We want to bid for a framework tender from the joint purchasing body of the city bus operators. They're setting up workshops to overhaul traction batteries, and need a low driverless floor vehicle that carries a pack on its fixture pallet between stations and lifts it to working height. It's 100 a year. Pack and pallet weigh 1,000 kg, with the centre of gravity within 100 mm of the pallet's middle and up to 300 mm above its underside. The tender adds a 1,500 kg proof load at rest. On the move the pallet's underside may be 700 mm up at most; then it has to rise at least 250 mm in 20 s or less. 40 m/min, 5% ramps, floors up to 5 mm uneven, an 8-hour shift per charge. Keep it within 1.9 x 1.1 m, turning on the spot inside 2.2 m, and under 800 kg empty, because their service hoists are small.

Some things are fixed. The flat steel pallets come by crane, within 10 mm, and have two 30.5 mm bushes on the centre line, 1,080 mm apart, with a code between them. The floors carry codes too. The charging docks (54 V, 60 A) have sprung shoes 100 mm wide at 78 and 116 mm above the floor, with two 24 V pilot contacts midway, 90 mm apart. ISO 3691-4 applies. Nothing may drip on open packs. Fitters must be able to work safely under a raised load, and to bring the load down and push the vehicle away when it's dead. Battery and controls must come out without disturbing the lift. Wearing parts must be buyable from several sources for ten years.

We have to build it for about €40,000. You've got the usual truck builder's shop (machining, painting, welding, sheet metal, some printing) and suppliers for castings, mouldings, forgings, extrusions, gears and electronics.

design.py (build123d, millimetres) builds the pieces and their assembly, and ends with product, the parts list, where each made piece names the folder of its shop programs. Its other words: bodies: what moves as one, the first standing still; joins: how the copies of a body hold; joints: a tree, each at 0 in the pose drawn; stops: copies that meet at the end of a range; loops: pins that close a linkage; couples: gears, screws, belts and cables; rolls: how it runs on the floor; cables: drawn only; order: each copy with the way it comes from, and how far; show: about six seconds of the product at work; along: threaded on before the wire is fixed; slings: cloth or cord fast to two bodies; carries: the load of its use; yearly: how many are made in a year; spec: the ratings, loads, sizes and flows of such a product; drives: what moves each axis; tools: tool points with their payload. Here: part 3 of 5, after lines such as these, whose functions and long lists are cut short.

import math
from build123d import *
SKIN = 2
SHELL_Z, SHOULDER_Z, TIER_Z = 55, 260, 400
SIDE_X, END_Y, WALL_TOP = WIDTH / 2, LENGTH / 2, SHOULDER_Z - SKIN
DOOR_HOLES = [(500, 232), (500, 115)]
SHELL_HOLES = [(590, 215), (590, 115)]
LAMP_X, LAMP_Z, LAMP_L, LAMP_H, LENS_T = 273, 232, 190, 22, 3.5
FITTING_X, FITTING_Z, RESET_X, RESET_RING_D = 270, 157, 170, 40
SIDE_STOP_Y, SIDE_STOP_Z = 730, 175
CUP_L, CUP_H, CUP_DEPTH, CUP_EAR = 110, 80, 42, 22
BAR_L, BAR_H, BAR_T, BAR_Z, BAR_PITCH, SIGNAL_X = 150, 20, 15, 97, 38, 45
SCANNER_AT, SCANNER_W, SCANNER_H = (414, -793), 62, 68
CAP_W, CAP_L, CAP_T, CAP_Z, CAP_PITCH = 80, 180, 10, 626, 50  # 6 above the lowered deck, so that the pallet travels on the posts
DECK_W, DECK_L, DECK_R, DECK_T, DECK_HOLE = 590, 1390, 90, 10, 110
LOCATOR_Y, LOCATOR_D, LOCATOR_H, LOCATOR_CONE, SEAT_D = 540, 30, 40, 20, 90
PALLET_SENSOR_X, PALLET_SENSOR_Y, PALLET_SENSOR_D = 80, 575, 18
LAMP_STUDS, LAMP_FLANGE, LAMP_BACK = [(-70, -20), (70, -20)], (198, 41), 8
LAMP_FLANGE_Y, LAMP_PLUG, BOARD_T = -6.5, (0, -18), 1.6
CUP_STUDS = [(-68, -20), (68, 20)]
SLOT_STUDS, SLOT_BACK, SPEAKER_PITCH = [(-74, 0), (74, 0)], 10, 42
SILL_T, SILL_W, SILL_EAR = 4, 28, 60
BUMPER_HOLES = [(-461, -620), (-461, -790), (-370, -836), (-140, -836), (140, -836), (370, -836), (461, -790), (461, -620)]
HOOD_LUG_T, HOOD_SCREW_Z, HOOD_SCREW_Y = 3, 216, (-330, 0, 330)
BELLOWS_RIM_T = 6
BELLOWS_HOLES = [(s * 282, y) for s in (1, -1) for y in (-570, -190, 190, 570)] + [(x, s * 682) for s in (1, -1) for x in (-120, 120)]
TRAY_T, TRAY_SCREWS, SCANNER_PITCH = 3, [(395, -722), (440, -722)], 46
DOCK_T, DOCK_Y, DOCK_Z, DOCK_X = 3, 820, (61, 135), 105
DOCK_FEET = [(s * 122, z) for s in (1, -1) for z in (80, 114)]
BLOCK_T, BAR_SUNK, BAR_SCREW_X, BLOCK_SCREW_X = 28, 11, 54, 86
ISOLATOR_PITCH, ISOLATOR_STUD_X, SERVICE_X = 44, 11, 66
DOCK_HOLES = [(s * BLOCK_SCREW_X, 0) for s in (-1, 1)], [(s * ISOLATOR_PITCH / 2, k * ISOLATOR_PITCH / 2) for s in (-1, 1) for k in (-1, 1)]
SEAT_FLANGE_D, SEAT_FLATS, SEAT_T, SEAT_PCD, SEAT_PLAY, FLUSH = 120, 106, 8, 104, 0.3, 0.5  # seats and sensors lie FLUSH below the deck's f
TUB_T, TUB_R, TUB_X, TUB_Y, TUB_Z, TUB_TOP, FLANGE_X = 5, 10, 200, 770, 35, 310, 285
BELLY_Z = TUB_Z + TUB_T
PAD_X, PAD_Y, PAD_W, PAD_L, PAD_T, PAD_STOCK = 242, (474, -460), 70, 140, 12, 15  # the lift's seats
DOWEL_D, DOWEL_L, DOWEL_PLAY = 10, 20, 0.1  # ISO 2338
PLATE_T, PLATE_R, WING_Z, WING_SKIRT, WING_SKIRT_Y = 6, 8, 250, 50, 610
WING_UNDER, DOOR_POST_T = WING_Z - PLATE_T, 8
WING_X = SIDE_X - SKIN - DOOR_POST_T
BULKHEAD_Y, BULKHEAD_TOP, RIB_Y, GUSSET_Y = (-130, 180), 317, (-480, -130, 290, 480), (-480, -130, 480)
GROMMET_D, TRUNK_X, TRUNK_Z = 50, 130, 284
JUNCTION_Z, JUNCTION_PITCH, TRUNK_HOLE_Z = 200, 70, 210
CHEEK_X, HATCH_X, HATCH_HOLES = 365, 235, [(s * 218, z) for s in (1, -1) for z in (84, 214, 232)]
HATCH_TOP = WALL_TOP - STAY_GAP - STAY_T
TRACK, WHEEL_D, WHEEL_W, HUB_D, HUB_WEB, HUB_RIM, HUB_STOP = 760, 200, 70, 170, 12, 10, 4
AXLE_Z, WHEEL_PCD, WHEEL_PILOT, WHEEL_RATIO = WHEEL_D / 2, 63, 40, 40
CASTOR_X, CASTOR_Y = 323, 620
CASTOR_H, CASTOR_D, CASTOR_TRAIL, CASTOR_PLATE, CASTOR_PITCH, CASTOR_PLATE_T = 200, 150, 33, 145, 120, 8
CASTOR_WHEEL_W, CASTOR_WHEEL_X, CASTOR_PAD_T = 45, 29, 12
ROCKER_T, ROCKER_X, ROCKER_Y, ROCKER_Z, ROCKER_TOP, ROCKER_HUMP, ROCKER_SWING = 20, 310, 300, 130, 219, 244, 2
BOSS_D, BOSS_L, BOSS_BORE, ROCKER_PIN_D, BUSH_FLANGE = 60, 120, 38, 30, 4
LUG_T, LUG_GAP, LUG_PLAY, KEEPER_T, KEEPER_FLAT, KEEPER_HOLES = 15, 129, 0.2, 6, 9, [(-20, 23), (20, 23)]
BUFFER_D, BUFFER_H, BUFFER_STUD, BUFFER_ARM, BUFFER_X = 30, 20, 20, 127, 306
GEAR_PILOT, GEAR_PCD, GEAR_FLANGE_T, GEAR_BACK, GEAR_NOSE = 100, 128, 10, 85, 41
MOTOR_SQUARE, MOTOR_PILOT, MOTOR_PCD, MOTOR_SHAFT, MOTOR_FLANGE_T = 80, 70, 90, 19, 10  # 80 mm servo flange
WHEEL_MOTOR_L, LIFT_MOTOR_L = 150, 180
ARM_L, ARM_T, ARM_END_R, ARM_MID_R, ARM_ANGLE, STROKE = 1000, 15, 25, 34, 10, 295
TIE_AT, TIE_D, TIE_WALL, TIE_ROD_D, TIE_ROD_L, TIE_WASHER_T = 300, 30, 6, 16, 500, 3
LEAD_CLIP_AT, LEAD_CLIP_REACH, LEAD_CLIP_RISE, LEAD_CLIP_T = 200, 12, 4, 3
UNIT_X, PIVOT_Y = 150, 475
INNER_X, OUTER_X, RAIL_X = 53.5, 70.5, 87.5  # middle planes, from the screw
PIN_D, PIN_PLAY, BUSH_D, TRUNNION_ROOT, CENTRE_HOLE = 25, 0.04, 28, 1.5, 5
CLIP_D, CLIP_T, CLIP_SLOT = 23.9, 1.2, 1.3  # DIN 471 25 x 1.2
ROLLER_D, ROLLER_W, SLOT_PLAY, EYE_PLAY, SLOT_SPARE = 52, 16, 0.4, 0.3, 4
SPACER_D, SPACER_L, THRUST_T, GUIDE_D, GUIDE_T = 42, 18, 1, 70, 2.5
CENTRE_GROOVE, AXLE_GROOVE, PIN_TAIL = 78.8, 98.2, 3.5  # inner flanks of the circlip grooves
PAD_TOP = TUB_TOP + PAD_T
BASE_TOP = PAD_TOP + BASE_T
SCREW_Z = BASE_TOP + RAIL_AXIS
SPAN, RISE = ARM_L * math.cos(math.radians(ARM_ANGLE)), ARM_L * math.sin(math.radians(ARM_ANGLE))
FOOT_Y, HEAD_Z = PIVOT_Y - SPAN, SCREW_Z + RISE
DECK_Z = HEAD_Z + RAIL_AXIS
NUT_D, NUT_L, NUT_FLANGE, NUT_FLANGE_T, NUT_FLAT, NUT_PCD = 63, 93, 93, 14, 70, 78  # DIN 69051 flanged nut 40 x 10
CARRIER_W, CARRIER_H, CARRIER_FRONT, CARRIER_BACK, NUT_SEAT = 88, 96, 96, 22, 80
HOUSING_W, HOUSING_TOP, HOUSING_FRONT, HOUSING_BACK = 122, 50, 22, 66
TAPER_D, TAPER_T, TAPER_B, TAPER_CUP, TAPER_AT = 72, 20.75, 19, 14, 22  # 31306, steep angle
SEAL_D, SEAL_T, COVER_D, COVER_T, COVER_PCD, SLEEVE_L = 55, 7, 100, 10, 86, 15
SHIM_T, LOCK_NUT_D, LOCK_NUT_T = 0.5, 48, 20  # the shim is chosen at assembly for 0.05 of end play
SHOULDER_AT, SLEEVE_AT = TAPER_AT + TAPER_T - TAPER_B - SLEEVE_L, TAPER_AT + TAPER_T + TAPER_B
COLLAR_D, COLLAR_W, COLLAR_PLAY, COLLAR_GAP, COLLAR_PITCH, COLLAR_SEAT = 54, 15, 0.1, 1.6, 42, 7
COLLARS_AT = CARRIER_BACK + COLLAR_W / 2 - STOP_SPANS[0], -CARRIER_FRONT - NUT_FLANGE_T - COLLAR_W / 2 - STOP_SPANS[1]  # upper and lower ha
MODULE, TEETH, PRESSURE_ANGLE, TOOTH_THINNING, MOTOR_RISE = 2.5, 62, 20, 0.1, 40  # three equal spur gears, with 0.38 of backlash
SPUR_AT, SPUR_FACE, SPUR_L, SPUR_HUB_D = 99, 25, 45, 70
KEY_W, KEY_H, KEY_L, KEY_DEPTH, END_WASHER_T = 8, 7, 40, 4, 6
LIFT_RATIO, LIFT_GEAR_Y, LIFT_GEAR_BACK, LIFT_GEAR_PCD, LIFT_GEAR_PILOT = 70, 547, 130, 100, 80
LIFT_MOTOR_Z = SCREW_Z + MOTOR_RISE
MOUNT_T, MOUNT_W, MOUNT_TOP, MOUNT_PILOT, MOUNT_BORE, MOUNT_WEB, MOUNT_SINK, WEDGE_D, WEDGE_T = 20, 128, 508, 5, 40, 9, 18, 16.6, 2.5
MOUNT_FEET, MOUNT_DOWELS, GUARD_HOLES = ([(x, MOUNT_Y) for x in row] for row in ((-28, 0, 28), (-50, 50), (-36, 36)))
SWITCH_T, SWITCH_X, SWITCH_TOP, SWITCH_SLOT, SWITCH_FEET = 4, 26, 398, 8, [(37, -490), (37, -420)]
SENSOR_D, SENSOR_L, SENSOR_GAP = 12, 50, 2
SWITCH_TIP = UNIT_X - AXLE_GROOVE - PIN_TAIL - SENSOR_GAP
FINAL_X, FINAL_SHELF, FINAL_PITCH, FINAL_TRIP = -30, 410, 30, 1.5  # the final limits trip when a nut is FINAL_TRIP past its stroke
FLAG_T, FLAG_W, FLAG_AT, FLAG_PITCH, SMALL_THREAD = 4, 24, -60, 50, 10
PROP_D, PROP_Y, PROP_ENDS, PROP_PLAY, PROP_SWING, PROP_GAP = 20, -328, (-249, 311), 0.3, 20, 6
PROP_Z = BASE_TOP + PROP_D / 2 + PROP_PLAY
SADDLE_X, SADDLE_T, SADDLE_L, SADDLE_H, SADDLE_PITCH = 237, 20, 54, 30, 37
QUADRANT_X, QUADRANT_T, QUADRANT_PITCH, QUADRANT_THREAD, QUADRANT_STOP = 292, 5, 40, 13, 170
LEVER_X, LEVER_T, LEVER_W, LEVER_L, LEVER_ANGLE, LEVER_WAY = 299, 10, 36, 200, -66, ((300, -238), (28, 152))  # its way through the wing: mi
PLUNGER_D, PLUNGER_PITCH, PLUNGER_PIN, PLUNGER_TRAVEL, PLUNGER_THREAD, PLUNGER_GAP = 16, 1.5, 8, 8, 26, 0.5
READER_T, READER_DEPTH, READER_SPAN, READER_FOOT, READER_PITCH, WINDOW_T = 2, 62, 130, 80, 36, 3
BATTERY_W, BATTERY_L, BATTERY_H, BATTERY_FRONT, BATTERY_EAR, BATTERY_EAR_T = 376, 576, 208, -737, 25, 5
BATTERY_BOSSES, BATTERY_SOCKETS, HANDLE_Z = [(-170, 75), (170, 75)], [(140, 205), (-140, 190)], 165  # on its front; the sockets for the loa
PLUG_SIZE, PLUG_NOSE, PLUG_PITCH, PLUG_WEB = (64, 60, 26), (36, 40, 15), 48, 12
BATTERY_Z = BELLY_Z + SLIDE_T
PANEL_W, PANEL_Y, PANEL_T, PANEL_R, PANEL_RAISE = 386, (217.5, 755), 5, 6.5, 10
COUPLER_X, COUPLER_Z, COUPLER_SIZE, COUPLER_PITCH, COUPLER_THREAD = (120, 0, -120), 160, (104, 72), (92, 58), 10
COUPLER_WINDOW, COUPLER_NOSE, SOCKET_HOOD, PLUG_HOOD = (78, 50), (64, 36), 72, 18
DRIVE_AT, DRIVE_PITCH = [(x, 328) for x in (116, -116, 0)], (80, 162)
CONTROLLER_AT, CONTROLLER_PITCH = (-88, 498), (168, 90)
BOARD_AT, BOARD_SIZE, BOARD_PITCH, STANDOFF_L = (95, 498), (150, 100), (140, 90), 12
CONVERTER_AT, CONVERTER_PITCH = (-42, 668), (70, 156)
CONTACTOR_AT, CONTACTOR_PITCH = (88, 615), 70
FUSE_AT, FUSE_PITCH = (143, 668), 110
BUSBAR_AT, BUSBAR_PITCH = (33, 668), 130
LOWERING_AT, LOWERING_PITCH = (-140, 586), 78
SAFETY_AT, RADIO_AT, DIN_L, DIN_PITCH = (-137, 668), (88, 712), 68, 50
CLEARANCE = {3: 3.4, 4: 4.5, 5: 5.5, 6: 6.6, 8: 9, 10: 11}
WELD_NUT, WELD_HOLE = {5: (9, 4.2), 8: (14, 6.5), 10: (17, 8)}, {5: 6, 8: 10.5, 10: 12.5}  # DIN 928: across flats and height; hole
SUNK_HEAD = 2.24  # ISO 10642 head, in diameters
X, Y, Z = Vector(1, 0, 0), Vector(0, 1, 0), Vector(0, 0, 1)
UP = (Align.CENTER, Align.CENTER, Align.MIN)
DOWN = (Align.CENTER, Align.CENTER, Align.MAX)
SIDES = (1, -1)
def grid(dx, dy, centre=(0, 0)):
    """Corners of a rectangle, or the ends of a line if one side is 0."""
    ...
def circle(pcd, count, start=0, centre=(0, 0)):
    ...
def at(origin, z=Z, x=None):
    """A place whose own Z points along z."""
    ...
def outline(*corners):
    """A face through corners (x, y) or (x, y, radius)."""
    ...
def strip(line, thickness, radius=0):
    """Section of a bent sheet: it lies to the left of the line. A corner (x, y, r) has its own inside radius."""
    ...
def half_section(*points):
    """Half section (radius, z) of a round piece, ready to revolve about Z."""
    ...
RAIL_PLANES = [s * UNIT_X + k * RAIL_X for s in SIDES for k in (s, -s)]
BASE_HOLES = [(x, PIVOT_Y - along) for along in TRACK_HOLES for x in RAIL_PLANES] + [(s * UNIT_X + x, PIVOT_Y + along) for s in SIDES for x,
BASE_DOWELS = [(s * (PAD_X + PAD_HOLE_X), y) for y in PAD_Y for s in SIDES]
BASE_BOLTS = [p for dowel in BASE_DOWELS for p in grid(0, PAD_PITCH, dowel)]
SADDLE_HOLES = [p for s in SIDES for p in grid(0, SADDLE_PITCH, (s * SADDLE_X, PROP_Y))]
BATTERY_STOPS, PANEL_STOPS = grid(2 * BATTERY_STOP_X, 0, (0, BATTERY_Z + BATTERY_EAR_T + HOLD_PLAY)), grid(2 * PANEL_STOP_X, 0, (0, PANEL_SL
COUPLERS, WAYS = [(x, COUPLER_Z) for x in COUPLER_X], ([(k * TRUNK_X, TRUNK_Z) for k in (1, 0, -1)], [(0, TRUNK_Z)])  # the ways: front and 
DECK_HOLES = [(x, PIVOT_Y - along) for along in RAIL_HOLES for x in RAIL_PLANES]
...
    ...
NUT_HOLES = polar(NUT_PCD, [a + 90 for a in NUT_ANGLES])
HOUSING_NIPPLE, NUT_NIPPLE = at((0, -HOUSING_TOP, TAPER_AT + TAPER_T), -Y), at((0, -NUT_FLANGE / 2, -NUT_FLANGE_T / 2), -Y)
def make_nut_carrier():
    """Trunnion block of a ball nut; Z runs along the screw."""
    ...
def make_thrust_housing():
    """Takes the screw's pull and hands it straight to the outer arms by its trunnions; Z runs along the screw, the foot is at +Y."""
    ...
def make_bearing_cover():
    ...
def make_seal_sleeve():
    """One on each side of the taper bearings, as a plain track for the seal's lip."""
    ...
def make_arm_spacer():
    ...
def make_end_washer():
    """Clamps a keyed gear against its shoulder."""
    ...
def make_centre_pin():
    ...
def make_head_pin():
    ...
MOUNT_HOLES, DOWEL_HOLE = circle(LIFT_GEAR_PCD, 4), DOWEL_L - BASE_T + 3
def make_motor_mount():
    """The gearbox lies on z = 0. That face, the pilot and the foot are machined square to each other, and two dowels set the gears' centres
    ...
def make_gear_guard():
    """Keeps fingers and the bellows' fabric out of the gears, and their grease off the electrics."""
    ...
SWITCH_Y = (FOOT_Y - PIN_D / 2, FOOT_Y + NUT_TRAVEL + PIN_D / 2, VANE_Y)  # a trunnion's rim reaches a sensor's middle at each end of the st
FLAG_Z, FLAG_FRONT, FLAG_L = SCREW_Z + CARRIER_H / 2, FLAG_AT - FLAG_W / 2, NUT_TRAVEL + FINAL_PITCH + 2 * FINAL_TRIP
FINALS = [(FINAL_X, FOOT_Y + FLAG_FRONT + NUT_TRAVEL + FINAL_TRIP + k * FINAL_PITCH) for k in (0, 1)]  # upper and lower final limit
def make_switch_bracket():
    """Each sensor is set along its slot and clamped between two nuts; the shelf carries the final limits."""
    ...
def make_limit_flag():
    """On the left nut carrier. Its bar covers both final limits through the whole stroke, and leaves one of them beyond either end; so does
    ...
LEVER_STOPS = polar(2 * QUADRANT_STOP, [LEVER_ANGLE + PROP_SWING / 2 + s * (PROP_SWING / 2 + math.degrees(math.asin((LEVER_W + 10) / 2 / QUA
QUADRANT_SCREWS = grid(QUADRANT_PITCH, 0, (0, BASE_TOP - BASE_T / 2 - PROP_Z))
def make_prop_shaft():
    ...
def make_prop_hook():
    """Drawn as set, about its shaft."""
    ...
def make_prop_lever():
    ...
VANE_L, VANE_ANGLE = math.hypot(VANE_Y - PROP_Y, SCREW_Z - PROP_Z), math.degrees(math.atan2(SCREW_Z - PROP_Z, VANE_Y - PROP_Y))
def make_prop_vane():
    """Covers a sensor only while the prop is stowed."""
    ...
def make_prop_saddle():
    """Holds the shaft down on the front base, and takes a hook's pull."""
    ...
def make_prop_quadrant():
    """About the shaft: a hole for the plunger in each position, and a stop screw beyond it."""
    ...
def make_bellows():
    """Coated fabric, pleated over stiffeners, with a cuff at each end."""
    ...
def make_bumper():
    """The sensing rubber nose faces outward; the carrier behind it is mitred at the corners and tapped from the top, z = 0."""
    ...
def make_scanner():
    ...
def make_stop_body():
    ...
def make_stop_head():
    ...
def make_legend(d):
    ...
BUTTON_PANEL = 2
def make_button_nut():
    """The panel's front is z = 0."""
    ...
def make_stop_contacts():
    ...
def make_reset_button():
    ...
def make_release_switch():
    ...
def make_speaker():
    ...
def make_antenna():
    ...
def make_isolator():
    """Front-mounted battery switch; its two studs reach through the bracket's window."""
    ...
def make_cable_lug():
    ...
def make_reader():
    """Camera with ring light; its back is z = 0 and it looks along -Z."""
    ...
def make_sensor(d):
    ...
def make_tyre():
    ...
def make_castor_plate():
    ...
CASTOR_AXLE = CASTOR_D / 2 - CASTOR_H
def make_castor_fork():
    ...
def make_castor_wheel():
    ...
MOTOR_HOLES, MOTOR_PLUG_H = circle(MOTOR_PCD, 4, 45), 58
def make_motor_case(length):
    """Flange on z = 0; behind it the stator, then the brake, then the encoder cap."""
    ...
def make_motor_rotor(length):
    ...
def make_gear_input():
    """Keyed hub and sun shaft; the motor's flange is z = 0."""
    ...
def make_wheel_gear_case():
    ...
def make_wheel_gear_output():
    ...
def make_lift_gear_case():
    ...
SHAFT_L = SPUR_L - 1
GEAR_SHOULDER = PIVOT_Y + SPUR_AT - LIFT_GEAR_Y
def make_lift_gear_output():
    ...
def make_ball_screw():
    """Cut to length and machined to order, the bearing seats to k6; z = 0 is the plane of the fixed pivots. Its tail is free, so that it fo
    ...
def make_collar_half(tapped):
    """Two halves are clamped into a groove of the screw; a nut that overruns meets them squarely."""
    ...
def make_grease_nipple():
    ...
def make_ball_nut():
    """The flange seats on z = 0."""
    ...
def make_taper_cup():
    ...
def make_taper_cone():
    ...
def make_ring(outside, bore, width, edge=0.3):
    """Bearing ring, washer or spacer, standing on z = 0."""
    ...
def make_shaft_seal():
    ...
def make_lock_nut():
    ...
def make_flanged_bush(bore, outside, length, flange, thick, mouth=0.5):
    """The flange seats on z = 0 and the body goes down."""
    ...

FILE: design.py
def make_circlip():
    r = CLIP_D / 2
    with BuildPart() as clip:
        with BuildSketch():
            with Locations((0, 0.6)):
                Circle(r + 2.4)
            with Locations(grid(8.2, 0, (0, -0.6 * r))):
                Rectangle(4, r + 4.4, align=(Align.CENTER, Align.MAX))
            Circle(r + 4.4, mode=Mode.INTERSECT)
            Circle(r, mode=Mode.SUBTRACT)
            Rectangle(4.2, 2 * r, align=(Align.CENTER, Align.MAX), mode=Mode.SUBTRACT)
            with Locations(grid(8.2, 0, (0, -13.7))):
                Circle(1, mode=Mode.SUBTRACT)
        extrude(amount=CLIP_T)
    return clip.part


def make_key():
    with BuildPart() as key:
        with BuildSketch(Plane.YZ.offset(PIN_D / 2 - KEY_DEPTH)):
            with Locations((0, SHAFT_L / 2)):
                SlotOverall(KEY_L, KEY_W, rotation=90)
        extrude(amount=KEY_H)
    return key.part


def flank_point(radius):
    """Where the involute flank of the tooth on +X crosses that radius."""
    pitch = MODULE * TEETH / 2
    involute = lambda angle: math.tan(angle) - angle
    pressure = math.radians(PRESSURE_ANGLE)
    half = (math.pi * MODULE / 2 - TOOTH_THINNING) / (2 * pitch) + involute(pressure) - involute(math.acos(pitch * math.cos(pressure) / radius))
    return radius * math.cos(half), radius * math.sin(half)


def make_lift_gear():
    """A stock gear, bored and keywayed; its teeth lie toward the shoulder, z = 0."""
    pitch = MODULE * TEETH / 2
    root = pitch - 1.25 * MODULE
    flank = [flank_point(r) for r in (root - 0.2, pitch, pitch + MODULE)]
    with BuildSketch() as tooth:
        with BuildLine():
            for s in SIDES:
                ThreePointArc(*[(x, s * y) for x, y in flank])
            for x, y in (flank[0], flank[-1]):
                Line((x, y), (x, -y))
        make_face()
    with BuildPart() as gear:
        with BuildSketch():
            Circle(root)
            with PolarLocations(0, TEETH):
                add(tooth.sketch)
        extrude(amount=SPUR_FACE)
        Cylinder(SPUR_HUB_D / 2, SPUR_L, align=UP)
        Hole(PIN_D / 2)
        Box(PIN_D / 2 + 3.3, KEY_W, 3 * SPUR_L, align=(Align.MIN, Align.CENTER, Align.CENTER), mode=Mode.SUBTRACT)
    return gear.part


def make_dowel():
    return turned(ring_profiles(DOWEL_D, 0, DOWEL_L, 1)[0])


PLUNGER_AF, PLUNGER_HEX, PLUNGER_KNOB, PLUNGER_KNOB_H = 19, 8, 31, 29


def make_plunger_body():
    with BuildPart() as body:
        Cylinder(PLUNGER_D / 2, PLUNGER_THREAD, align=DOWN)
        chamfer(body.edges().group_by(Axis.Z)[0], 0.6 * PLUNGER_PITCH)
        with BuildSketch():
            RegularPolygon(PLUNGER_AF / 2, 6, major_radius=False)
        extrude(amount=PLUNGER_HEX)
        Hole(PLUNGER_PIN / 2 + 0.03)
    return body.part


def make_plunger_pin():
    tip, pin, low, r = -PLUNGER_THREAD - PLUNGER_TRAVEL, PLUNGER_PIN / 2, PLUNGER_HEX + 0.3, PLUNGER_KNOB / 2
    top = low + PLUNGER_KNOB_H
    with BuildPart() as plunger:
        revolve(half_section((0, tip), (pin - 0.6, tip), (pin, tip + 0.6), (pin, low), (r - 6, low), (r - 6, low + 11, 5), (r, low + 17, 2), (r, top, 8), (0, top)), Axis.Z)
    return plunger.part


def make_buffer():
    return turned([(BUFFER_D / 2, -BUFFER_H), (BUFFER_D / 2, 0), (4, 0), (4, BUFFER_STUD)])


def make_cable_clip():
    """The screw is at the origin; the lead runs along X."""
    with BuildPart() as clip:
        with BuildSketch(Plane.YZ):
            with Locations((LEAD_CLIP_REACH, LEAD_CLIP_RISE)):
                Circle(LEAD_CLIP_RISE)
            with Locations((-6, 0)):
                Rectangle(LEAD_CLIP_REACH + 6, LEAD_CLIP_T, align=Align.MIN)
            with Locations((LEAD_CLIP_REACH, LEAD_CLIP_RISE)):
                Circle(2.6, mode=Mode.SUBTRACT)
        extrude(amount=6, both=True)
        Hole(5.3 / 2)
    return clip.part


def make_grommet(panel):
    r, t = GROMMET_D / 2, panel / 2
    return turned([(r + 2, -t - 2), (r + 2, -t), (r, -t), (r, t), (r + 2, t), (r + 2, t + 2)], [(r - 3, -t - 2), (r - 3, t + 2)])


BOSS_REACH = TUB_Y + BATTERY_FRONT
PLUG_HOLES = [p for socket in BATTERY_SOCKETS for p in grid(PLUG_PITCH, 0, socket)]


def make_battery():
    """Its front is z = 0, with the handle, both sockets and two bosses that are screwed to the hatch; the ear at its back slides under the two stops."""
    with BuildPart() as battery:
        with BuildSketch():
            with Locations((0, BATTERY_Z + BATTERY_H / 2)):
                RectangleRounded(BATTERY_W, BATTERY_H, 6)
        extrude(amount=-BATTERY_L)
        with Locations((0, BATTERY_Z + BATTERY_EAR_T / 2, -BATTERY_L)):
            Box(BATTERY_W - 56, BATTERY_EAR_T, BATTERY_EAR, align=DOWN)
        with Locations(BATTERY_BOSSES):
            Cylinder(11, BOSS_REACH, align=UP)
        with Locations((0, 0, BOSS_REACH)), Locations(BATTERY_BOSSES):
            Hole(8 / 2, 16)
        extrude(Plane.XZ.offset(-HANDLE_Z) * strip([(-60, 0), (-60, 20), (60, 20), (60, 0)], 8, 8), amount=8, both=True)
        with Locations((0, HANDLE_Z)):  # room for the fingers
            Box(110, 60, 15, align=DOWN, mode=Mode.SUBTRACT)
        with Locations([(s * BATTERY_W / 2, BATTERY_Z + BATTERY_H - 30, k * 180 - BATTERY_L / 2) for s in SIDES for k in SIDES]):  # grips for the hoist
            Box(30, 26, 110, mode=Mode.SUBTRACT)
        with Locations(BATTERY_SOCKETS):
            Box(PLUG_NOSE[0] + 0.4, PLUG_NOSE[1] + 0.4, PLUG_NOSE[2] + 0.5, align=DOWN, mode=Mode.SUBTRACT)
        with Locations(PLUG_HOLES):
            Hole(4 / 2, 10)
    return battery.part


def make_battery_plug():
    with BuildPart() as plug:
        with BuildSketch():
            RectangleRounded(*PLUG_SIZE[:2], 4)
        extrude(amount=PLUG_SIZE[2])
        Box(*PLUG_NOSE, align=DOWN)
        with Locations((0, 0, PLUG_SIZE[2])), Locations(grid(PLUG_PITCH, 0)):
            CounterBoreHole(CLEARANCE[4] / 2, 4, PLUG_SIZE[2] - PLUG_WEB)
    return plug.part


def coupler_half(hood, spigot):
    """Its hood lies behind z = 0 and is screwed to a wall; its spigot reaches through."""
    with BuildPart() as half:
        with BuildSketch():
            RectangleRounded(*COUPLER_SIZE, 5)
        extrude(amount=-hood)
        with BuildSketch():
            RectangleRounded(COUPLER_WINDOW[0] - 2, COUPLER_WINDOW[1] - 2, 5)
        extrude(amount=spigot)
        with Locations(grid(*COUPLER_PITCH)):
            Hole(5 / 2, COUPLER_THREAD)
    return half.part


def make_panel_socket():
    with BuildPart() as socket:
        add(coupler_half(SOCKET_HOOD, TUB_T))
        with BuildSketch():
            RectangleRounded(*COUPLER_NOSE, 6)
        extrude(amount=34)
        chamfer(socket.edges().group_by(Axis.Z)[-1], 4)
    return socket.part


def make_panel_plug():
    with BuildPart() as plug:
        add(coupler_half(PLUG_HOOD, 32))
        with BuildSketch(Plane.XY.offset(32)):
            RectangleRounded(COUPLER_NOSE[0] + 0.6, COUPLER_NOSE[1] + 0.6, 6.3)
        extrude(amount=-24, mode=Mode.SUBTRACT)
    return plug.part


UNIT_FLANGE, TERMINAL_H = 3, 12

def panel_unit(flange, case, holes, terminals, fins=0):
    """An electrical unit on a flange, with a plug or stud on top for each of its leads."""
    with BuildPart() as unit:
        with BuildSketch():
            RectangleRounded(*flange, 4)
        extrude(amount=UNIT_FLANGE)
        with BuildSketch():
            RectangleRounded(*case[:2], 3)
        extrude(amount=case[2])
        if fins:
            with Locations((0, 0, case[2])), GridLocations((case[0] - 12) / fins, 0, fins, 1):
                Box(4, case[1] / 3, 12, mode=Mode.SUBTRACT)
        with Locations([(x, y, case[2]) for x, y in terminals.values()]):
            Box(14, 14, TERMINAL_H, align=UP)
        with Locations(holes):
            Hole(CLEARANCE[4] / 2)
    return unit.part


DRIVE_CASE, DRIVE_TERMINALS = (100, 150, 35), {"motor": (-20, -35), "encoder": (20, -35), "supply": (-30, 55), "bus in": (5, 55), "bus out": (32, 55), "speed": (-12, 36), "release": (18, 36)}
CONTROLLER_CASE = (156, 120, 50)
CONTROLLER_TERMINALS = {"bus": (-60, -42), "floor": (-36, -42), "deck": (-12, -42), "battery": (12, -42), "radio": (-60, 42), "safety": (-30, 42), "supply": (30, 42), "lamps": (60, 42)}
CONVERTER_CASE, CONVERTER_TERMINALS = (96, 142, 38), {"plus": (14, 52), "minus": (-14, 52), "out": (0, -52)}
CONTACTOR_CASE, CONTACTOR_TERMINALS = (56, 56, 62), {"in": (16, 8), "out": (-16, 8), "coil": (0, -18)}
FUSE_CASE, FUSE_TERMINALS = (36, 96, 30), {"in": (0, -34), "out": (0, 34)}
BUSBAR_CASE, BUSBAR_TERMINALS = (40, 116, 34), {"right": (0, -48), "left": (0, -29), "lift": (0, -10), "minus": (0, 10), "plus": (0, 29), "converter": (0, 48)}
LOWERING_CASE, LOWERING_TERMINALS = (66, 44, 45), {"key": (-22, 0), "motor": (0, 0), "drive": (22, 0)}


def make_servo_drive():
    return panel_unit((100, 175), DRIVE_CASE, grid(*DRIVE_PITCH), DRIVE_TERMINALS, 9)


def make_controller():
    return panel_unit((180, 120), CONTROLLER_CASE, grid(*CONTROLLER_PITCH), CONTROLLER_TERMINALS, 14)


def make_converter():
    return panel_unit((96, 168), CONVERTER_CASE, grid(*CONVERTER_PITCH), CONVERTER_TERMINALS, 9)


def make_contactor():
    return panel_unit((56, 82), CONTACTOR_CASE, grid(0, CONTACTOR_PITCH), CONTACTOR_TERMINALS)


def make_main_fuse():
    return panel_unit((36, 122), FUSE_CASE, grid(0, FUSE_PITCH), FUSE_TERMINALS)


def make_busbar():
    return panel_unit((40, 142), BUSBAR_CASE, grid(0, BUSBAR_PITCH), BUSBAR_TERMINALS)


def make_lowering_unit():
    return panel_unit((90, 44), LOWERING_CASE, grid(LOWERING_PITCH, 0), LOWERING_TERMINALS)


DIN_W, DIN_H, MODULE_H = 35, 7.5, 112  # EN 60715 top-hat rail


def make_din_rail():
    with BuildPart() as rail:
        hat = [(-DIN_W / 2, DIN_H - 1), (-13.5, DIN_H - 1), (-13.5, 0), (13.5, 0), (13.5, DIN_H - 1), (DIN_W / 2, DIN_H - 1)]
        extrude(Plane.YZ * strip(hat, 1, 0.8), amount=DIN_L / 2, both=True)
        with Locations(grid(DIN_PITCH, 0)):
            Hole(CLEARANCE[4] / 2)
    return rail.part


SAFETY_TERMINALS = {"front scanner": (-22, -36), "lift sensors": (0, -36), "lift speed": (22, -36), "left speed": (-22, -12), "controller": (0, -12), "right speed": (22, -12),
                    "inputs": (0, 12), "drives": (22, 12), "rear scanner": (-22, 36), "board": (0, 36), "contactor": (22, 36)}
RADIO_TERMINALS = {"controller": (0, -36), "supply": (0, -18), "antenna": (0, 18)}


def make_din_module(width, terminals):
    with BuildPart() as module:
        with BuildSketch(Plane.YZ):
            add(outline((-50, 3), (50, 3), (50, MODULE_H, 6), (-50, MODULE_H, 6)))
            add(outline((-15.5, 0), (15.5, 0), (15.5, DIN_H - 1), (DIN_W / 2, DIN_H - 1), (DIN_W / 2, DIN_H), (-DIN_W / 2, DIN_H), (-DIN_W / 2, DIN_H - 1), (-15.5, DIN_H - 1)), mode=Mode.SUBTRACT)
        extrude(amount=width / 2, both=True)
        with Locations([(x, y, MODULE_H) for x, y in terminals.values()]):
            Box(14, 14, TERMINAL_H, align=UP)
    return module.part


# ======================================================================== Fasteners
CAP_HEAD = {3: 5.5, 4: 7, 5: 8.5, 6: 10, 8: 13, 10: 16}
BUTTON_HEAD = {5: 9.5, 6: 10.5}


def screw(d, length, head, key):
    """head: its half section, from the shank to its top; key: the hexagon socket across flats."""
    top = head[-1][1]
    with BuildPart() as piece:
        revolve(half_section((0, -length), (0.4 * d, -length), (d / 2, 0.1 * d - length), *head, (0, top)), Axis.Z)
        with BuildSketch(Plane.XY.offset(top)):
            RegularPolygon(key / 2, 6, major_radius=False)
        extrude(amount=-0.4 * d, mode=Mode.SUBTRACT)
    return piece.part


def make_cap_screw(d, length):
    r = CAP_HEAD[d] / 2
    return screw(d, length, [(d / 2, 0), (r, 0), (r, 0.9 * d), (r - 0.1 * d, d)], 0.8 * d)


def make_button_screw(d, length):
    r = BUTTON_HEAD[d] / 2
    return screw(d, length, [(d / 2, 0), (r, 0), (r, 0.08 * d), (0.9 * r, 0.25 * d), (0.7 * r, 0.43 * d), (0.45 * r, 0.55 * d)], 0.62 * d)


def make_bumper_screw():
    """ISO 7380-2 M4 x 10: its flange covers the sill's wide hole."""
    return screw(4, 10, [(2, 0), (4.7, 0), (4.7, 0.8), (3.5, 0.8), (2.9, 1.6), (1.8, 2.2)], 2.5)


def make_sunk_screw(d, length):
    r = SUNK_HEAD * d / 2
    return screw(d, length, [(d / 2, d / 2 - r), (r, 0)], 0.62 * d)


def make_tapping_screw():
    return turned([(0.3, -9.5), (1.45, -7.2), (1.45, 0), (2.75, 0), (2.75, 1.4), (1.8, 2.4)])


def make_tie_rod():
    r = TIE_ROD_D / 2
    return turned([(r - 0.6, -TIE_ROD_L), (r, 0.6 - TIE_ROD_L), (r, 0)])


def make_weld_stud():
    return turned([(2.75, 0), (2.75, 0.8), (2, 0.8), (2, 15.6), (1.6, 16)])


def make_weld_nut(d):
    flats, height = WELD_NUT[d]
    with BuildPart() as nut:
        Box(flats, flats, height, align=UP)
        Hole(d / 2)
    return nut.part


def make_nut(d, flats, height, flange=0):
    with BuildPart() as nut:
        with BuildSketch():
            RegularPolygon(flats / 2, 6, major_radius=False)
        extrude(amount=height)
        if flange:
            Cylinder(flange / 2, 1, align=UP)
        Hole(d / 2)
    return nut.part


def make_standoff():
    with BuildPart() as standoff:
        add(make_nut(3, 5.5, STANDOFF_L))
        Cylinder(2, 4, align=UP)
        Cylinder(1.5, 6, align=DOWN)
    return standoff.part


# ======================================================================== Places
def over(frames, spots, z=0, flip=False):
    """The spots (x, y) at height z in each frame; flipped, they face the other way."""
    return [frame * Pos(x, y, z) * Rot(180 * flip, 0, 0) for frame in frames for x, y in spots]


def ahead(frames, z, flip=False):
    return over(frames, [(0, 0)], z, flip)


def across(x, y=0, z=0, way=1):
    """Upright, with its own Z along X."""
    return at((x, y, z), X * way, Y * way)


ORIGIN, ENDS = [Location()], [Location(), Rot(0, 0, 180)]
FACES = [end * at((0, SKIN - END_Y, 0), -Y) for end in ENDS]  # inner face of each end shell
LAMPS = over(FACES, grid(2 * LAMP_X, 0, (0, LAMP_Z)))
WINDOWS, RESETS = over(FACES, [(-FITTING_X, FITTING_Z)]), over(FACES, [(RESET_X, FITTING_Z)])
CUPS = [end * place for end in ENDS for place in (at((FITTING_X, SKIN - END_Y, FITTING_Z), -Y), across(SKIN - SIDE_X, -SIDE_STOP_Y, SIDE_STOP_Z, -1))]
STOPS = ahead(CUPS, 1 - CUP_DEPTH)
JUNCTIONS = [end * at((0, SKIN - END_Y, JUNCTION_Z), Y, -X) for end in ENDS]
STUDS = over(LAMPS, LAMP_STUDS, 0, True) + over(CUPS, CUP_STUDS, 0, True) + over(WINDOWS, SLOT_STUDS, 0, True) + over(JUNCTIONS, JUNCTION_STUDS)
STUD_NUTS = over(LAMPS, LAMP_STUDS, -LAMP_BACK - BOARD_T, True) + over(CUPS, CUP_STUDS, -SKIN, True) + over(WINDOWS, SLOT_STUDS, -SLOT_BACK, True) + over(JUNCTIONS, JUNCTION_STUDS, BLOCK_WEB)
END_PLATES = [end * at((0, -TUB_Y, 0), -Y) for end in ENDS]
DOCKS = [end * at((0, -DOCK_Y, BAR_Z), -Y) for end in ENDS]
LUGS = [DOCKS[0] * Pos(x, y, -SLEEVE_FLANGE) * Rot(180, 0, 0) * Rot(0, 0, 180) for x, y in BAR_SCREWS[2:]]
DOCK_SCREWS = [place for dock, holes in zip(DOCKS, DOCK_HOLES) for place in over([dock], holes)]
SIGNAL_PINS = over(DOCKS[:1], grid(2 * SIGNAL_X, 0))
TRAYS, SCANNERS = ahead(ENDS, WING_UNDER - TRAY_T), over(ENDS, [SCANNER_AT], WING_UNDER)
READER_BRACKETS = [Pos(0, 0, BELLY_Z), at((0, 0, DECK_Z), -Z)]
READERS = ahead(READER_BRACKETS, READER_DEPTH)
BULKHEADS = [at((0, y, 0), -Y) for y in BULKHEAD_Y]
GROMMETS = [place for wall, ways in zip(BULKHEADS, WAYS) for place in over([wall], ways)]
SOCKETS, PLUGS = over(BULKHEADS[1:], COUPLERS, TUB_T / 2, True), over([at((0, PANEL_Y[0] + PANEL_T, 0), -Y)], COUPLERS)
PADS = [Pos(s * PAD_X, y, TUB_TOP) * end for y in PAD_Y for s, end in zip(SIDES, ENDS)]
RELEASE, SERVICE = over(DOCKS[1:], grid(2 * SERVICE_X, 0))
BATTERY = at((0, BATTERY_FRONT, 0), -Y)

WHEEL_GEARS = [across(s * (ROCKER_X - ROCKER_T / 2), 0, AXLE_Z, s) for s in SIDES]
WHEEL_MOTORS, WHEELS = ahead(WHEEL_GEARS, -GEAR_BACK), ahead(WHEEL_GEARS, GEAR_NOSE)
PIVOTS = [across(s * ROCKER_X, ROCKER_Y, ROCKER_Z, s) for s in SIDES]
CASTORS = [Pos(s * CASTOR_X, y, CASTOR_H) for y in (-CASTOR_Y, CASTOR_Y) for s in SIDES]
BUFFERS = [Pos(s * BUFFER_X, y, WING_UNDER) for s in SIDES for y in BUFFER_Y]
CASTOR_HOLES = over(CASTORS, grid(CASTOR_PITCH, CASTOR_PITCH))
CASTOR_WHEELS = [castor * across(s * CASTOR_WHEEL_X, CASTOR_TRAIL, CASTOR_AXLE) for castor in CASTORS for s in SIDES]

UNITS = [s * UNIT_X for s in SIDES]
CENTRE = (PIVOT_Y - SPAN / 2, SCREW_Z + RISE / 2)
OUTER_WAY, INNER_WAY = Vector(0, -SPAN, RISE) / ARM_L, Vector(0, SPAN, RISE) / ARM_L
FLANKS = [(s * UNIT_X, k) for s in SIDES for k in (s, -s)]  # right unit's outer and inner flank, then the left unit's


def flanks(offset, y, z, way=1):
    """One place on each flank of both scissor units, facing away from the screw, or toward it."""
    return [across(x + k * offset, y, z, k * way) for x, k in FLANKS]


ARMS = [at((x + k * offset, *CENTRE), X, way) for offset, way in ((OUTER_X, OUTER_WAY), (INNER_X, INNER_WAY)) for x, k in FLANKS]
ARM_BUSHES = [place for offset, way in ((OUTER_X, OUTER_WAY), (INNER_X, INNER_WAY)) for along in (-ARM_L / 2, 0, ARM_L / 2)
              for place in flanks(offset - ARM_T / 2, CENTRE[0] + along * way.Y, CENTRE[1] + along * way.Z, -1)]
LEAD_CLIPS = [ARMS[1] * Pos(-LEAD_CLIP_AT, 0, -ARM_T / 2) * Rot(180, 0, 0), ARMS[5] * Pos(LEAD_CLIP_AT, 0, -ARM_T / 2) * Rot(180, 0, 0)]
RAILS = [at((x, PIVOT_Y, z), X * way, -Y) for z, way in ((SCREW_Z, -1), (HEAD_Z, 1)) for x in RAIL_PLANES]
ROLLERS = [place for z in (SCREW_Z, HEAD_Z) for place in flanks(RAIL_X - ROLLER_W / 2, FOOT_Y, z)]
HOUSINGS, CARRIERS = ([at((x, y, SCREW_Z), Y) for x in UNITS] for y in (PIVOT_Y, FOOT_Y))
TAPERS = [place for housing in HOUSINGS for place in ahead([housing], TAPER_AT) + ahead([housing], TAPER_AT + 2 * TAPER_T, True)]
SEALS = [place for housing in HOUSINGS for place in ahead([housing], TAPER_AT - SEAL_T - 1) + ahead([housing], HOUSING_BACK + SEAL_T, True)]
COLLARS = [at((x, PIVOT_Y + along, SCREW_Z), -Y) for x in UNITS for along in COLLARS_AT]
NUTS = ahead(CARRIERS, -CARRIER_FRONT)
TIES = [across(0, CENTRE[0] + TIE_AT * way.Y, CENTRE[1] + TIE_AT * way.Z) for way in (OUTER_WAY, INNER_WAY)]
TIE_ENDS = [place * Rot(90 - 90 * s, 0, 0) * Pos(0, 0, UNIT_X + plane + ARM_T / 2) for place, plane in zip(TIES, (OUTER_X, INNER_X)) for s in SIDES]
AXLE_ENDS = flanks(0, FOOT_Y, SCREW_Z) + flanks(0, FOOT_Y, HEAD_Z) + flanks(0, PIVOT_Y, HEAD_Z)
CLIPS = flanks(CENTRE_GROOVE, *CENTRE) + ahead(AXLE_ENDS, AXLE_GROOVE) + flanks(CENTRE_GROOVE, PIVOT_Y, SCREW_Z)
MESH_ANGLES = [math.degrees(math.atan2(MOTOR_RISE, x)) for x in UNITS]
SCREWS = [housing * Rot(0, 0, 2 * angle - 90 - 180 / TEETH) for housing, angle in zip(HOUSINGS, MESH_ANGLES)]  # turned so that tooth meets gap
LIFT_GEAR, LIFT_SHAFT = at((0, LIFT_GEAR_Y, LIFT_MOTOR_Z), Y), at((0, LIFT_GEAR_Y, LIFT_MOTOR_Z), Y, Z)
LIFT_MOTOR = LIFT_GEAR * Pos(0, 0, -LIFT_GEAR_BACK)
SPURS = ahead(SCREWS, SPUR_AT) + ahead([LIFT_SHAFT], GEAR_SHOULDER)
SHAFT_ENDS = ahead(SPURS, SPUR_L)
WEDGES = ahead(SHAFT_ENDS, END_WASHER_T) + over([LIFT_GEAR], MOUNT_HOLES, MOUNT_WEB)
VANE_X = SWITCH_TIP  # clear of the guide washers
SENSORS = [across(x, y, SCREW_Z) for x, y in zip((SWITCH_TIP, SWITCH_TIP, VANE_X - SENSOR_GAP), SWITCH_Y)] + over(ORIGIN, FINALS, FLAG_Z - SENSOR_GAP)
SENSOR_SEATS = [across(SWITCH_X, y, SCREW_Z) for y in SWITCH_Y] + over(ORIGIN, FINALS, FINAL_SHELF)
LIMIT_FLAG = Pos(-UNIT_X, FOOT_Y, FLAG_Z)
PROP = across(0, PROP_Y, PROP_Z)  # stowed
QUADRANT, LEVER = PROP * Pos(0, 0, QUADRANT_X), PROP * Rot(0, 0, LEVER_ANGLE)
PLUNGER = LEVER * Pos(LEVER_L, 0, QUADRANT_X + QUADRANT_T + PLUNGER_GAP + PLUNGER_THREAD)
SEATS = over(ORIGIN, grid(0, 2 * LOCATOR_Y), DECK_Z)
WASHER_T, SIGNAL_WASHER_T = 2, 0.8


def each(piece, places):
    return [place * piece for place in places]


if __name__ == "__main__":
    assembly = Compound(children=[
        make_tub(),  # Tub-1
        ENDS[0] * make_right_wing(),  # Right wing-1
        ENDS[1] * make_left_wing(),  # Left wing-1
        BULKHEADS[0] * make_bulkhead(),  # Bulkhead-1
        BULKHEADS[1] * make_rear_bulkhead(),  # Rear bulkhead-1
        *each(make_lift_pad(), PADS),  # Lift pad
        *each(make_cheek(), [at((0, k * (PLATE_T / 2 - TUB_Y), 0), -Y * s, X * s) for s in SIDES for k in SIDES]),  # Cheek
        *each(make_end_plate(), END_PLATES),  # End plate
        *each(make_backstay(), ahead(ENDS, HATCH_TOP)),  # Backstay
        *each(make_cap_screw(6, 12), over(END_PLATES, HATCH_HOLES, PLATE_T)),  # End plate screw
        *each(make_battery_stop(), [across(x, BULKHEAD_Y[0] - TUB_T / 2, z, -1) for x, z in BATTERY_STOPS]),  # Battery stop
        *each(make_panel_stop(), [across(x, BULKHEAD_Y[1] + TUB_T / 2, z) for x, z in PANEL_STOPS]),  # Panel stop
        *each(make_panel_rail(), over(ORIGIN, PANEL_RAILS, BELLY_Z)),  # Panel rail
        *each(make_weld_nut(10), ahead(CASTOR_HOLES[:8], PLATE_T)),  # Frame nut
        *each(make_weld_nut(8), ahead(BUFFERS, PLATE_T)),  # Buffer nut
        *each(make_rib(), [at((0, y, 0), -Y * s, X * s) for s in SIDES for y in RIB_Y]),  # Rib
        *each(make_gusset(), [at((0, y, 0), -Y * s, X * s) for s in SIDES for y in GUSSET_Y]),  # Gusset
        *each(make_castor_seat(), CASTORS[:2]),  # Castor seat
        *each(make_pivot_lug(), [pivot * Pos(0, 0, z) for pivot in PIVOTS for z in (LUG_GAP / 2, -LUG_GAP / 2 - LUG_T)]),  # Pivot lug
        *each(make_door_post(), [across(s * (WING_X + DOOR_POST_T / 2), way=k) for s in SIDES for k in SIDES]),  # Door post

        *each(make_rocker_arm(), [across(s * ROCKER_X) for s in SIDES]),  # Rocker arm
        *each(make_rocker_boss(), ahead(PIVOTS, -BOSS_L / 2)),  # Rocker boss
        *each(make_castor_pad(), CASTORS[2:]),  # Castor pad
        *each(make_flanged_bush(ROCKER_PIN_D, BOSS_BORE, 20, 46, BUSH_FLANGE), [place for pivot in PIVOTS for place in ahead([pivot], BOSS_L / 2) + ahead([pivot], -BOSS_L / 2, True)]),  # Rocker bush
        *each(make_rocker_pin(), ahead(PIVOTS, -LUG_GAP / 2 - LUG_T)),  # Rocker pin
        *each(make_keeper(), ahead(PIVOTS, LUG_GAP / 2 + LUG_T)),  # Keeper
        *each(make_cap_screw(6, 16), over(PIVOTS, KEEPER_HOLES, LUG_GAP / 2 + LUG_T + KEEPER_T)),  # Keeper screw
        *each(make_buffer(), BUFFERS),  # Rocker buffer
        *each(make_wheel_gear_case(), WHEEL_GEARS),  # Wheel gearbox case
        *each(make_wheel_gear_output(), WHEEL_GEARS),  # Wheel gearbox output
        *each(make_gear_input(), WHEEL_MOTORS),  # Wheel gearbox input
        *each(make_cap_screw(8, 25), over(WHEEL_GEARS, circle(GEAR_PCD, 8, 22.5), -GEAR_FLANGE_T, True)),  # Wheel gearbox screw
        *each(make_motor_case(WHEEL_MOTOR_L), WHEEL_MOTORS),  # Wheel motor case
        *each(make_motor_rotor(WHEEL_MOTOR_L), WHEEL_MOTORS),  # Wheel motor rotor
        *each(make_cap_screw(6, 20), over(WHEEL_MOTORS + [LIFT_MOTOR], MOTOR_HOLES, -MOTOR_FLANGE_T, True)),  # Motor screw
        *each(make_wheel_hub(), WHEELS),  # Wheel hub
        *each(make_tyre(), ahead(WHEELS, HUB_STOP)),  # Tyre
        *each(make_cap_screw(10, 25), over(WHEELS, circle(WHEEL_PCD, 6), HUB_WEB)),  # Wheel screw
        *each(make_castor_plate(), CASTORS),  # Castor plate
        *each(make_castor_fork(), CASTORS),  # Castor fork
        *each(make_castor_wheel(), CASTOR_WHEELS),  # Castor wheel
        *each(make_cap_screw(10, 25), ahead(CASTOR_HOLES[:8], -CASTOR_PLATE_T, True)),  # Castor bolt
        *each(make_cap_screw(10, 20), ahead(CASTOR_HOLES[8:], -CASTOR_PLATE_T, True)),  # Castor screw

        Pos(0, 0, PAD_TOP) * make_rear_base(),  # Rear base-1
        Pos(0, 0, PAD_TOP) * make_front_base(),  # Front base-1
        *each(make_cap_screw(10, 25), over(ORIGIN, BASE_BOLTS, BASE_TOP)),  # Base bolt
        *each(make_dowel(), over(ORIGIN, BASE_DOWELS, BASE_TOP - DOWEL_L) + over(ORIGIN, MOUNT_DOWELS, PAD_TOP)),  # Dowel
        *each(make_sunk_screw(8, 25), over(ORIGIN, BASE_HOLES, PAD_TOP, True)),  # Base screw
        *each(make_cap_screw(8, 25), over(ORIGIN, MOUNT_FEET, PAD_TOP, True)),  # Mount screw
        *each(make_roller_track(), RAILS[:4]),  # Roller track
        *each(make_lift_rail(), RAILS[4:]),  # Lift rail
        *each(make_scissor_arm(), ARMS),  # Scissor arm
        TIES[0] * make_tie_tube(),  # Tie tube-1
        TIES[1] * make_long_tie_tube(),  # Long tie tube-1
        *each(make_outer_tie_spacer(), [TIES[0] * Pos(0, 0, x) for x in UNITS]),  # Outer tie spacer
        *each(make_inner_tie_spacer(), [TIES[1] * Pos(0, 0, x) for x in UNITS]),  # Inner tie spacer
        *each(make_tie_rod(), ahead(TIES, TIE_ROD_L / 2)),  # Tie rod
        *each(make_ring(30, 17, TIE_WASHER_T, 0.1), TIE_ENDS),  # Tie washer
        *each(make_nut(TIE_ROD_D, 24, 14.8), ahead(TIE_ENDS, TIE_WASHER_T)),  # Tie nut
        *each(make_flanged_bush(PIN_D, BUSH_D, 16.5, 35, 1.5, TRUNNION_ROOT), ARM_BUSHES),  # Arm bush
        *each(make_cable_clip(), LEAD_CLIPS),  # Cable clip
        *each(make_cap_screw(5, 12), ahead(LEAD_CLIPS, LEAD_CLIP_T)),  # Clip screw
        *each(make_centre_pin(), [across(x, *CENTRE) for x in UNITS]),  # Centre pin
        *each(make_head_pin(), [across(x, y, HEAD_Z) for y in (FOOT_Y, PIVOT_Y) for x in UNITS]),  # Head pin
        *each(make_arm_spacer(), flanks(RAIL_X - ROLLER_W / 2 - SPACER_L, FOOT_Y, SCREW_Z) + flanks(RAIL_X - ROLLER_W / 2 - SPACER_L, PIVOT_Y, HEAD_Z)),  # Arm spacer
        *each(make_ring(34, PIN_D, ROLLER_W), ROLLERS),  # Roller inner ring
        *each(make_ring(ROLLER_D, 34.06, ROLLER_W - 0.2, 0.5), ahead(ROLLERS, 0.1)),  # Roller outer ring
        *each(make_ring(SPACER_D, PIN_D + 0.04, THRUST_T, 0.1), ahead(ROLLERS[4:], -THRUST_T)),  # Thrust washer
        *each(make_guide_washer(), ahead(AXLE_ENDS, RAIL_X + ROLLER_W / 2)),  # Guide washer
        *each(make_circlip(), CLIPS),  # Circlip
        *each(make_ball_screw(), SCREWS),  # Ball screw
        *each(make_ball_nut(), NUTS),  # Ball nut
        *each(make_collar_half(False), COLLARS),  # Stop collar cap
        *each(make_collar_half(True), COLLARS),  # Stop collar base
        *each(make_cap_screw(6, 16), [collar * at((x, COLLAR_SEAT, 0), Y) for collar in COLLARS for x, _ in grid(COLLAR_PITCH, 0)]),  # Collar screw
        *each(make_grease_nipple(), [housing * HOUSING_NIPPLE for housing in HOUSINGS] + [nut * NUT_NIPPLE for nut in NUTS]),  # Grease nipple
        *each(make_nut_carrier(), CARRIERS),  # Nut carrier
        *each(make_cap_screw(8, 30), over(CARRIERS, NUT_HOLES, -CARRIER_FRONT - NUT_FLANGE_T, True)),  # Nut screw
        *each(make_thrust_housing(), HOUSINGS),  # Thrust housing
        *each(make_taper_cup(), TAPERS),  # Taper bearing cup
        *each(make_taper_cone(), TAPERS),  # Taper bearing cone
        *each(make_ring(TAPER_D - 0.1, 56, SHIM_T, 0.1), ahead(HOUSINGS, TAPER_AT + 2 * TAPER_T)),  # Bearing shim
        *each(make_shaft_seal(), SEALS),  # Shaft seal
        *each(make_bearing_cover(), ahead(HOUSINGS, HOUSING_BACK + COVER_T, True)),  # Bearing cover
        *each(make_cap_screw(6, 20), over(HOUSINGS, circle(COVER_PCD, 4, 45), HOUSING_BACK + COVER_T)),  # Cover screw
        *each(make_seal_sleeve(), [place * Pos(0, 0, z) for place in SCREWS for z in (SHOULDER_AT, SLEEVE_AT)]),  # Seal sleeve
        *each(make_lock_nut(), ahead(SCREWS, SLEEVE_AT + SLEEVE_L)),  # Lock nut
        at(LIFT_GEAR.position, -Y) * make_motor_mount(),  # Motor mount-1
        LIFT_GEAR * make_lift_gear_case(),  # Lift gearbox case-1
        LIFT_SHAFT * make_lift_gear_output(),  # Lift gearbox output-1
        LIFT_MOTOR * make_gear_input(),  # Lift gearbox input-1
        *each(make_cap_screw(8, 25), ahead(WEDGES[3:], WEDGE_T)),  # Lift gearbox screw
        LIFT_MOTOR * make_motor_case(LIFT_MOTOR_L),  # Lift motor case-1
        LIFT_MOTOR * make_motor_rotor(LIFT_MOTOR_L),  # Lift motor rotor-1
        *each(make_lift_gear(), SPURS),  # Lift gear
        *each(make_key(), SPURS),  # Key
        *each(make_end_washer(), SHAFT_ENDS),  # End washer
        *each(make_ring(WEDGE_D, 8.7, WEDGE_T), WEDGES),  # Wedge washer
        *each(make_cap_screw(8, 20), ahead(WEDGES[:3], WEDGE_T)),  # End screw
        make_gear_guard(),  # Gear guard-1
        *each(make_cap_screw(5, 10), over(ORIGIN, GUARD_HOLES, MOUNT_TOP + SKIN)),  # Guard screw
        make_switch_bracket(),  # Switch bracket-1
        *each(make_cap_screw(6, 12), over(ORIGIN, SWITCH_FEET, BASE_TOP + SWITCH_T)),  # Switch bracket screw

        *each(make_sensor(SENSOR_D), SENSORS),  # Proximity sensor
        *each(make_nut(SENSOR_D, 17, 4), ahead(SENSOR_SEATS, -SWITCH_T, True) + SENSOR_SEATS),  # Sensor nut
        LIMIT_FLAG * make_limit_flag(),  # Limit flag-1
        *each(make_cap_screw(5, 12), over([LIMIT_FLAG], grid(FLAG_PITCH, 0, (0, FLAG_AT)), FLAG_T)),  # Flag screw
        PROP * Pos(0, 0, PROP_ENDS[0]) * make_prop_shaft(),  # Prop shaft-1
        *each(make_prop_hook(), [PROP * Pos(0, 0, s * (UNIT_X + OUTER_X)) * Rot(0, 0, -PROP_SWING) for s in SIDES]),  # Prop hook
        LEVER * Pos(0, 0, LEVER_X) * make_prop_lever(),  # Prop lever-1
        PROP * Pos(0, 0, VANE_X) * Rot(0, 0, VANE_ANGLE) * make_prop_vane(),  # Prop vane-1
        *each(make_prop_saddle(), [across(s * SADDLE_X, PROP_Y, BASE_TOP) for s in SIDES]),  # Prop saddle
        *each(make_cap_screw(8, 40), over(ORIGIN, SADDLE_HOLES, BASE_TOP + SADDLE_H)),  # Saddle screw
        QUADRANT * make_prop_quadrant(),  # Prop quadrant-1
        *each(make_sunk_screw(5, 16), over([QUADRANT], QUADRANT_SCREWS, QUADRANT_T)),  # Quadrant screw
        *each(make_cap_screw(6, 8), over([QUADRANT], LEVER_STOPS, QUADRANT_T)),  # Lever stop screw
        PLUNGER * make_plunger_body(),  # Index plunger body-1
        PLUNGER * make_plunger_pin(),  # Index plunger pin-1
        LEVER * Pos(LEVER_L, 0, LEVER_X + LEVER_T) * make_nut(PLUNGER_D, 24, 8),  # Plunger nut-1

        Pos(0, 0, DECK_Z) * make_deck(),  # Deck-1
        *each(make_sunk_screw(8, 25), over(ORIGIN, DECK_HOLES, DECK_Z + DECK_T)),  # Deck screw
        *each(make_locator_seat(), SEATS),  # Locator seat
        SEATS[0] * Pos(0, 0, SEAT_TOP) * make_locator_pin(),  # Locator pin-1
        SEATS[1] * Pos(0, 0, SEAT_TOP) * make_diamond_pin(),  # Diamond pin-1
        *each(make_cap_screw(6, 16), over(ORIGIN, SEAT_HOLES, DECK_Z - SEAT_T, True)),  # Seat screw
        *each(make_sensor(PALLET_SENSOR_D), over(ORIGIN, PALLET_SENSORS, DECK_Z + SEAT_TOP)),  # Pallet sensor
        *each(make_nut(PALLET_SENSOR_D, 24, 4), over(ORIGIN, PALLET_SENSORS, DECK_Z, True)),  # Pallet sensor nut
        Pos(0, 0, DECK_Z - WINDOW_T) * make_deck_window(),  # Deck window-1
        *each(make_reader_bracket(), READER_BRACKETS),  # Reader bracket
        *each(make_cap_screw(5, 8), over(READER_BRACKETS, READER_FEET, READER_T)),  # Reader bracket screw
        *each(make_reader(), READERS),  # Code reader
        *each(make_cap_screw(4, 8), over(READERS, grid(READER_PITCH, READER_PITCH), READER_T)),  # Reader screw
        Pos(0, 0, TIER_Z + BELLOWS_RIM_T) * make_bellows(),  # Bellows-1
        *each(make_bellows_rim(), [Pos(0, 0, TIER_Z), Pos(0, 0, DECK_Z - BELLOWS_RIM_T)]),  # Bellows rim
        *each(make_button_screw(5, 8), over(ORIGIN, BELLOWS_HOLES, TIER_Z - SKIN, True)),  # Lower rim screw
        *each(make_sunk_screw(5, 16), over(ORIGIN, BELLOWS_HOLES, DECK_Z + DECK_T)),  # Upper rim screw
        *each(make_post_foot(), over(ORIGIN, POSTS, WING_Z)),  # Post foot
        *each(make_post_tube(), over(ORIGIN, POSTS, POST_TUBE_Z)),  # Post tube
        *each(make_post_head(), over(ORIGIN, POSTS, POST_TUBE_Z + POST_TUBE_L)),  # Post head
        *each(make_post_cap(), over(ORIGIN, POSTS, CAP_Z - CAP_T)),  # Post cap
        *each(make_cap_screw(6, 16), over(ORIGIN, POST_HOLES, POST_TUBE_Z)),  # Post screw
        *each(make_sunk_screw(8, 20), over(over(ORIGIN, POSTS), grid(0, CAP_PITCH), CAP_Z)),  # Cap screw

        Pos(0, 0, WALL_TOP) * make_shoulder(),  # Shoulder-1
        *each(make_tier_wall(), ahead(ENDS, SHOULDER_Z)),  # Tier wall
        Pos(0, 0, TIER_Z - SKIN) * make_tier_top(),  # Tier top-1
        *each(make_hood_lug(), [end * across(WING_X, y, HOOD_SCREW_Z) for end in ENDS for y in HOOD_SCREW_Y]),  # Hood lug
        *each(make_button_screw(6, 10), [end * across(WING_X + HOOD_LUG_T, y, HOOD_SCREW_Z) for end in ENDS for y in HOOD_SCREW_Y]),  # Hood screw
        *each(make_side_door(), ENDS),  # Side door
        *each(make_ring(22, 6.6, WASHER_T), [across(s * SIDE_X, k * y, z, s) for s in SIDES for k in SIDES for y, z in DOOR_HOLES]),  # Door washer
        *each(make_button_screw(6, 10), [across(s * (SIDE_X + WASHER_T), k * y, z, s) for s in SIDES for k in SIDES for y, z in DOOR_HOLES]),  # Door screw
        *each(make_end_shell(), ENDS),  # End shell
        *each(make_button_screw(6, 8), [across(s * SIDE_X, k * y, z, s) for s in SIDES for k in SIDES for y, z in SHELL_HOLES]),  # Shell screw
        *each(make_sill(), ahead(ENDS, SHELL_Z)),  # Sill
        *each(make_bumper(), ahead(ENDS, SHELL_Z)),  # Bumper
        *each(make_bumper_screw(), over(ENDS, BUMPER_HOLES, SHELL_Z + SILL_T)),  # Bumper screw
        *each(make_weld_stud(), STUDS),  # Weld stud
        *each(make_nut(4, 7, 4.6, 10), STUD_NUTS),  # Flange nut
        *each(make_diffuser(), LAMPS),  # Diffuser
        *each(make_lamp_board(), ahead(LAMPS, -LAMP_BACK - BOARD_T)),  # Lamp board
        *each(make_slot_window(), WINDOWS),  # Slot window
        WINDOWS[0] * Pos(0, 0, -SLOT_BACK) * make_speaker(),  # Speaker-1
        WINDOWS[1] * Pos(0, 0, -SLOT_BACK) * make_antenna(),  # Antenna-1
        *each(make_tapping_screw(), over(WINDOWS, grid(SPEAKER_PITCH, SPEAKER_PITCH), -SLOT_BACK - 2, True)),  # Window screw
        *each(make_stop_cup(), CUPS),  # Stop cup
        *each(make_legend(60), ahead(CUPS, -CUP_DEPTH)),  # Stop legend
        *each(make_stop_body(), STOPS),  # Stop button body
        *each(make_stop_head(), STOPS),  # Stop button head
        *each(make_button_nut(), ahead(CUPS, BUTTON_PANEL - CUP_DEPTH - SKIN)),  # Stop button nut
        *each(make_stop_contacts(), STOPS),  # Stop button contacts
        *each(make_legend(RESET_RING_D), ahead(RESETS, SKIN)),  # Reset legend
        *each(make_reset_button(), ahead(RESETS, SKIN + 1)),  # Reset button
        *each(make_button_nut(), ahead(RESETS, BUTTON_PANEL)),  # Reset button nut
        *each(make_scanner_tray(), TRAYS),  # Scanner tray
        *each(make_cap_screw(5, 8), over(ENDS, TRAY_SCREWS, WING_UNDER - TRAY_T, True)),  # Tray screw
        *each(make_scanner(), SCANNERS),  # Scanner
        *each(make_cap_screw(3, 8), over(SCANNERS, grid(SCANNER_PITCH, SCANNER_PITCH), -TRAY_T, True)),  # Scanner screw

        ENDS[0] * make_dock_bracket(),  # Dock bracket-1
        ENDS[1] * make_service_bracket(),  # Service bracket-1
        *each(make_cap_screw(6, 10), over(END_PLATES, DOCK_FEET, PLATE_T + DOCK_T)),  # Dock bracket screw
        *each(make_weld_nut(5), ahead(DOCK_SCREWS, -DOCK_T, True)),  # Dock nut
        DOCKS[0] * make_charging_block(),  # Charging block-1
        *each(make_contact_bar(), over(DOCKS[:1], grid(0, BAR_PITCH), BLOCK_T - BAR_SUNK)),  # Contact bar
        *each(make_contact_sleeve(), over(DOCKS[:1], BAR_SCREWS)),  # Contact sleeve
        *each(make_cap_screw(6, 30), over(DOCKS[:1], BAR_SCREWS[:2], -SLEEVE_FLANGE, True) + over(DOCKS[:1], BAR_SCREWS[2:], -SLEEVE_FLANGE - 2, True)),  # Bar screw
        *each(make_cable_lug(), LUGS),  # Cable lug
        *each(make_signal_pin(), ahead(SIGNAL_PINS, BLOCK_T)),  # Signal pin
        *each(make_ring(9, 3.2, SIGNAL_WASHER_T, 0.1), ahead(SIGNAL_PINS, 0, True)),  # Signal washer
        *each(make_cap_screw(3, 8), ahead(SIGNAL_PINS, -SIGNAL_WASHER_T, True)),  # Signal screw
        DOCKS[1] * make_isolator(),  # Isolator-1
        RELEASE * make_release_switch(),  # Release switch-1
        RELEASE * Pos(0, 0, BUTTON_PANEL - DOCK_T) * make_button_nut(),  # Release switch nut-1
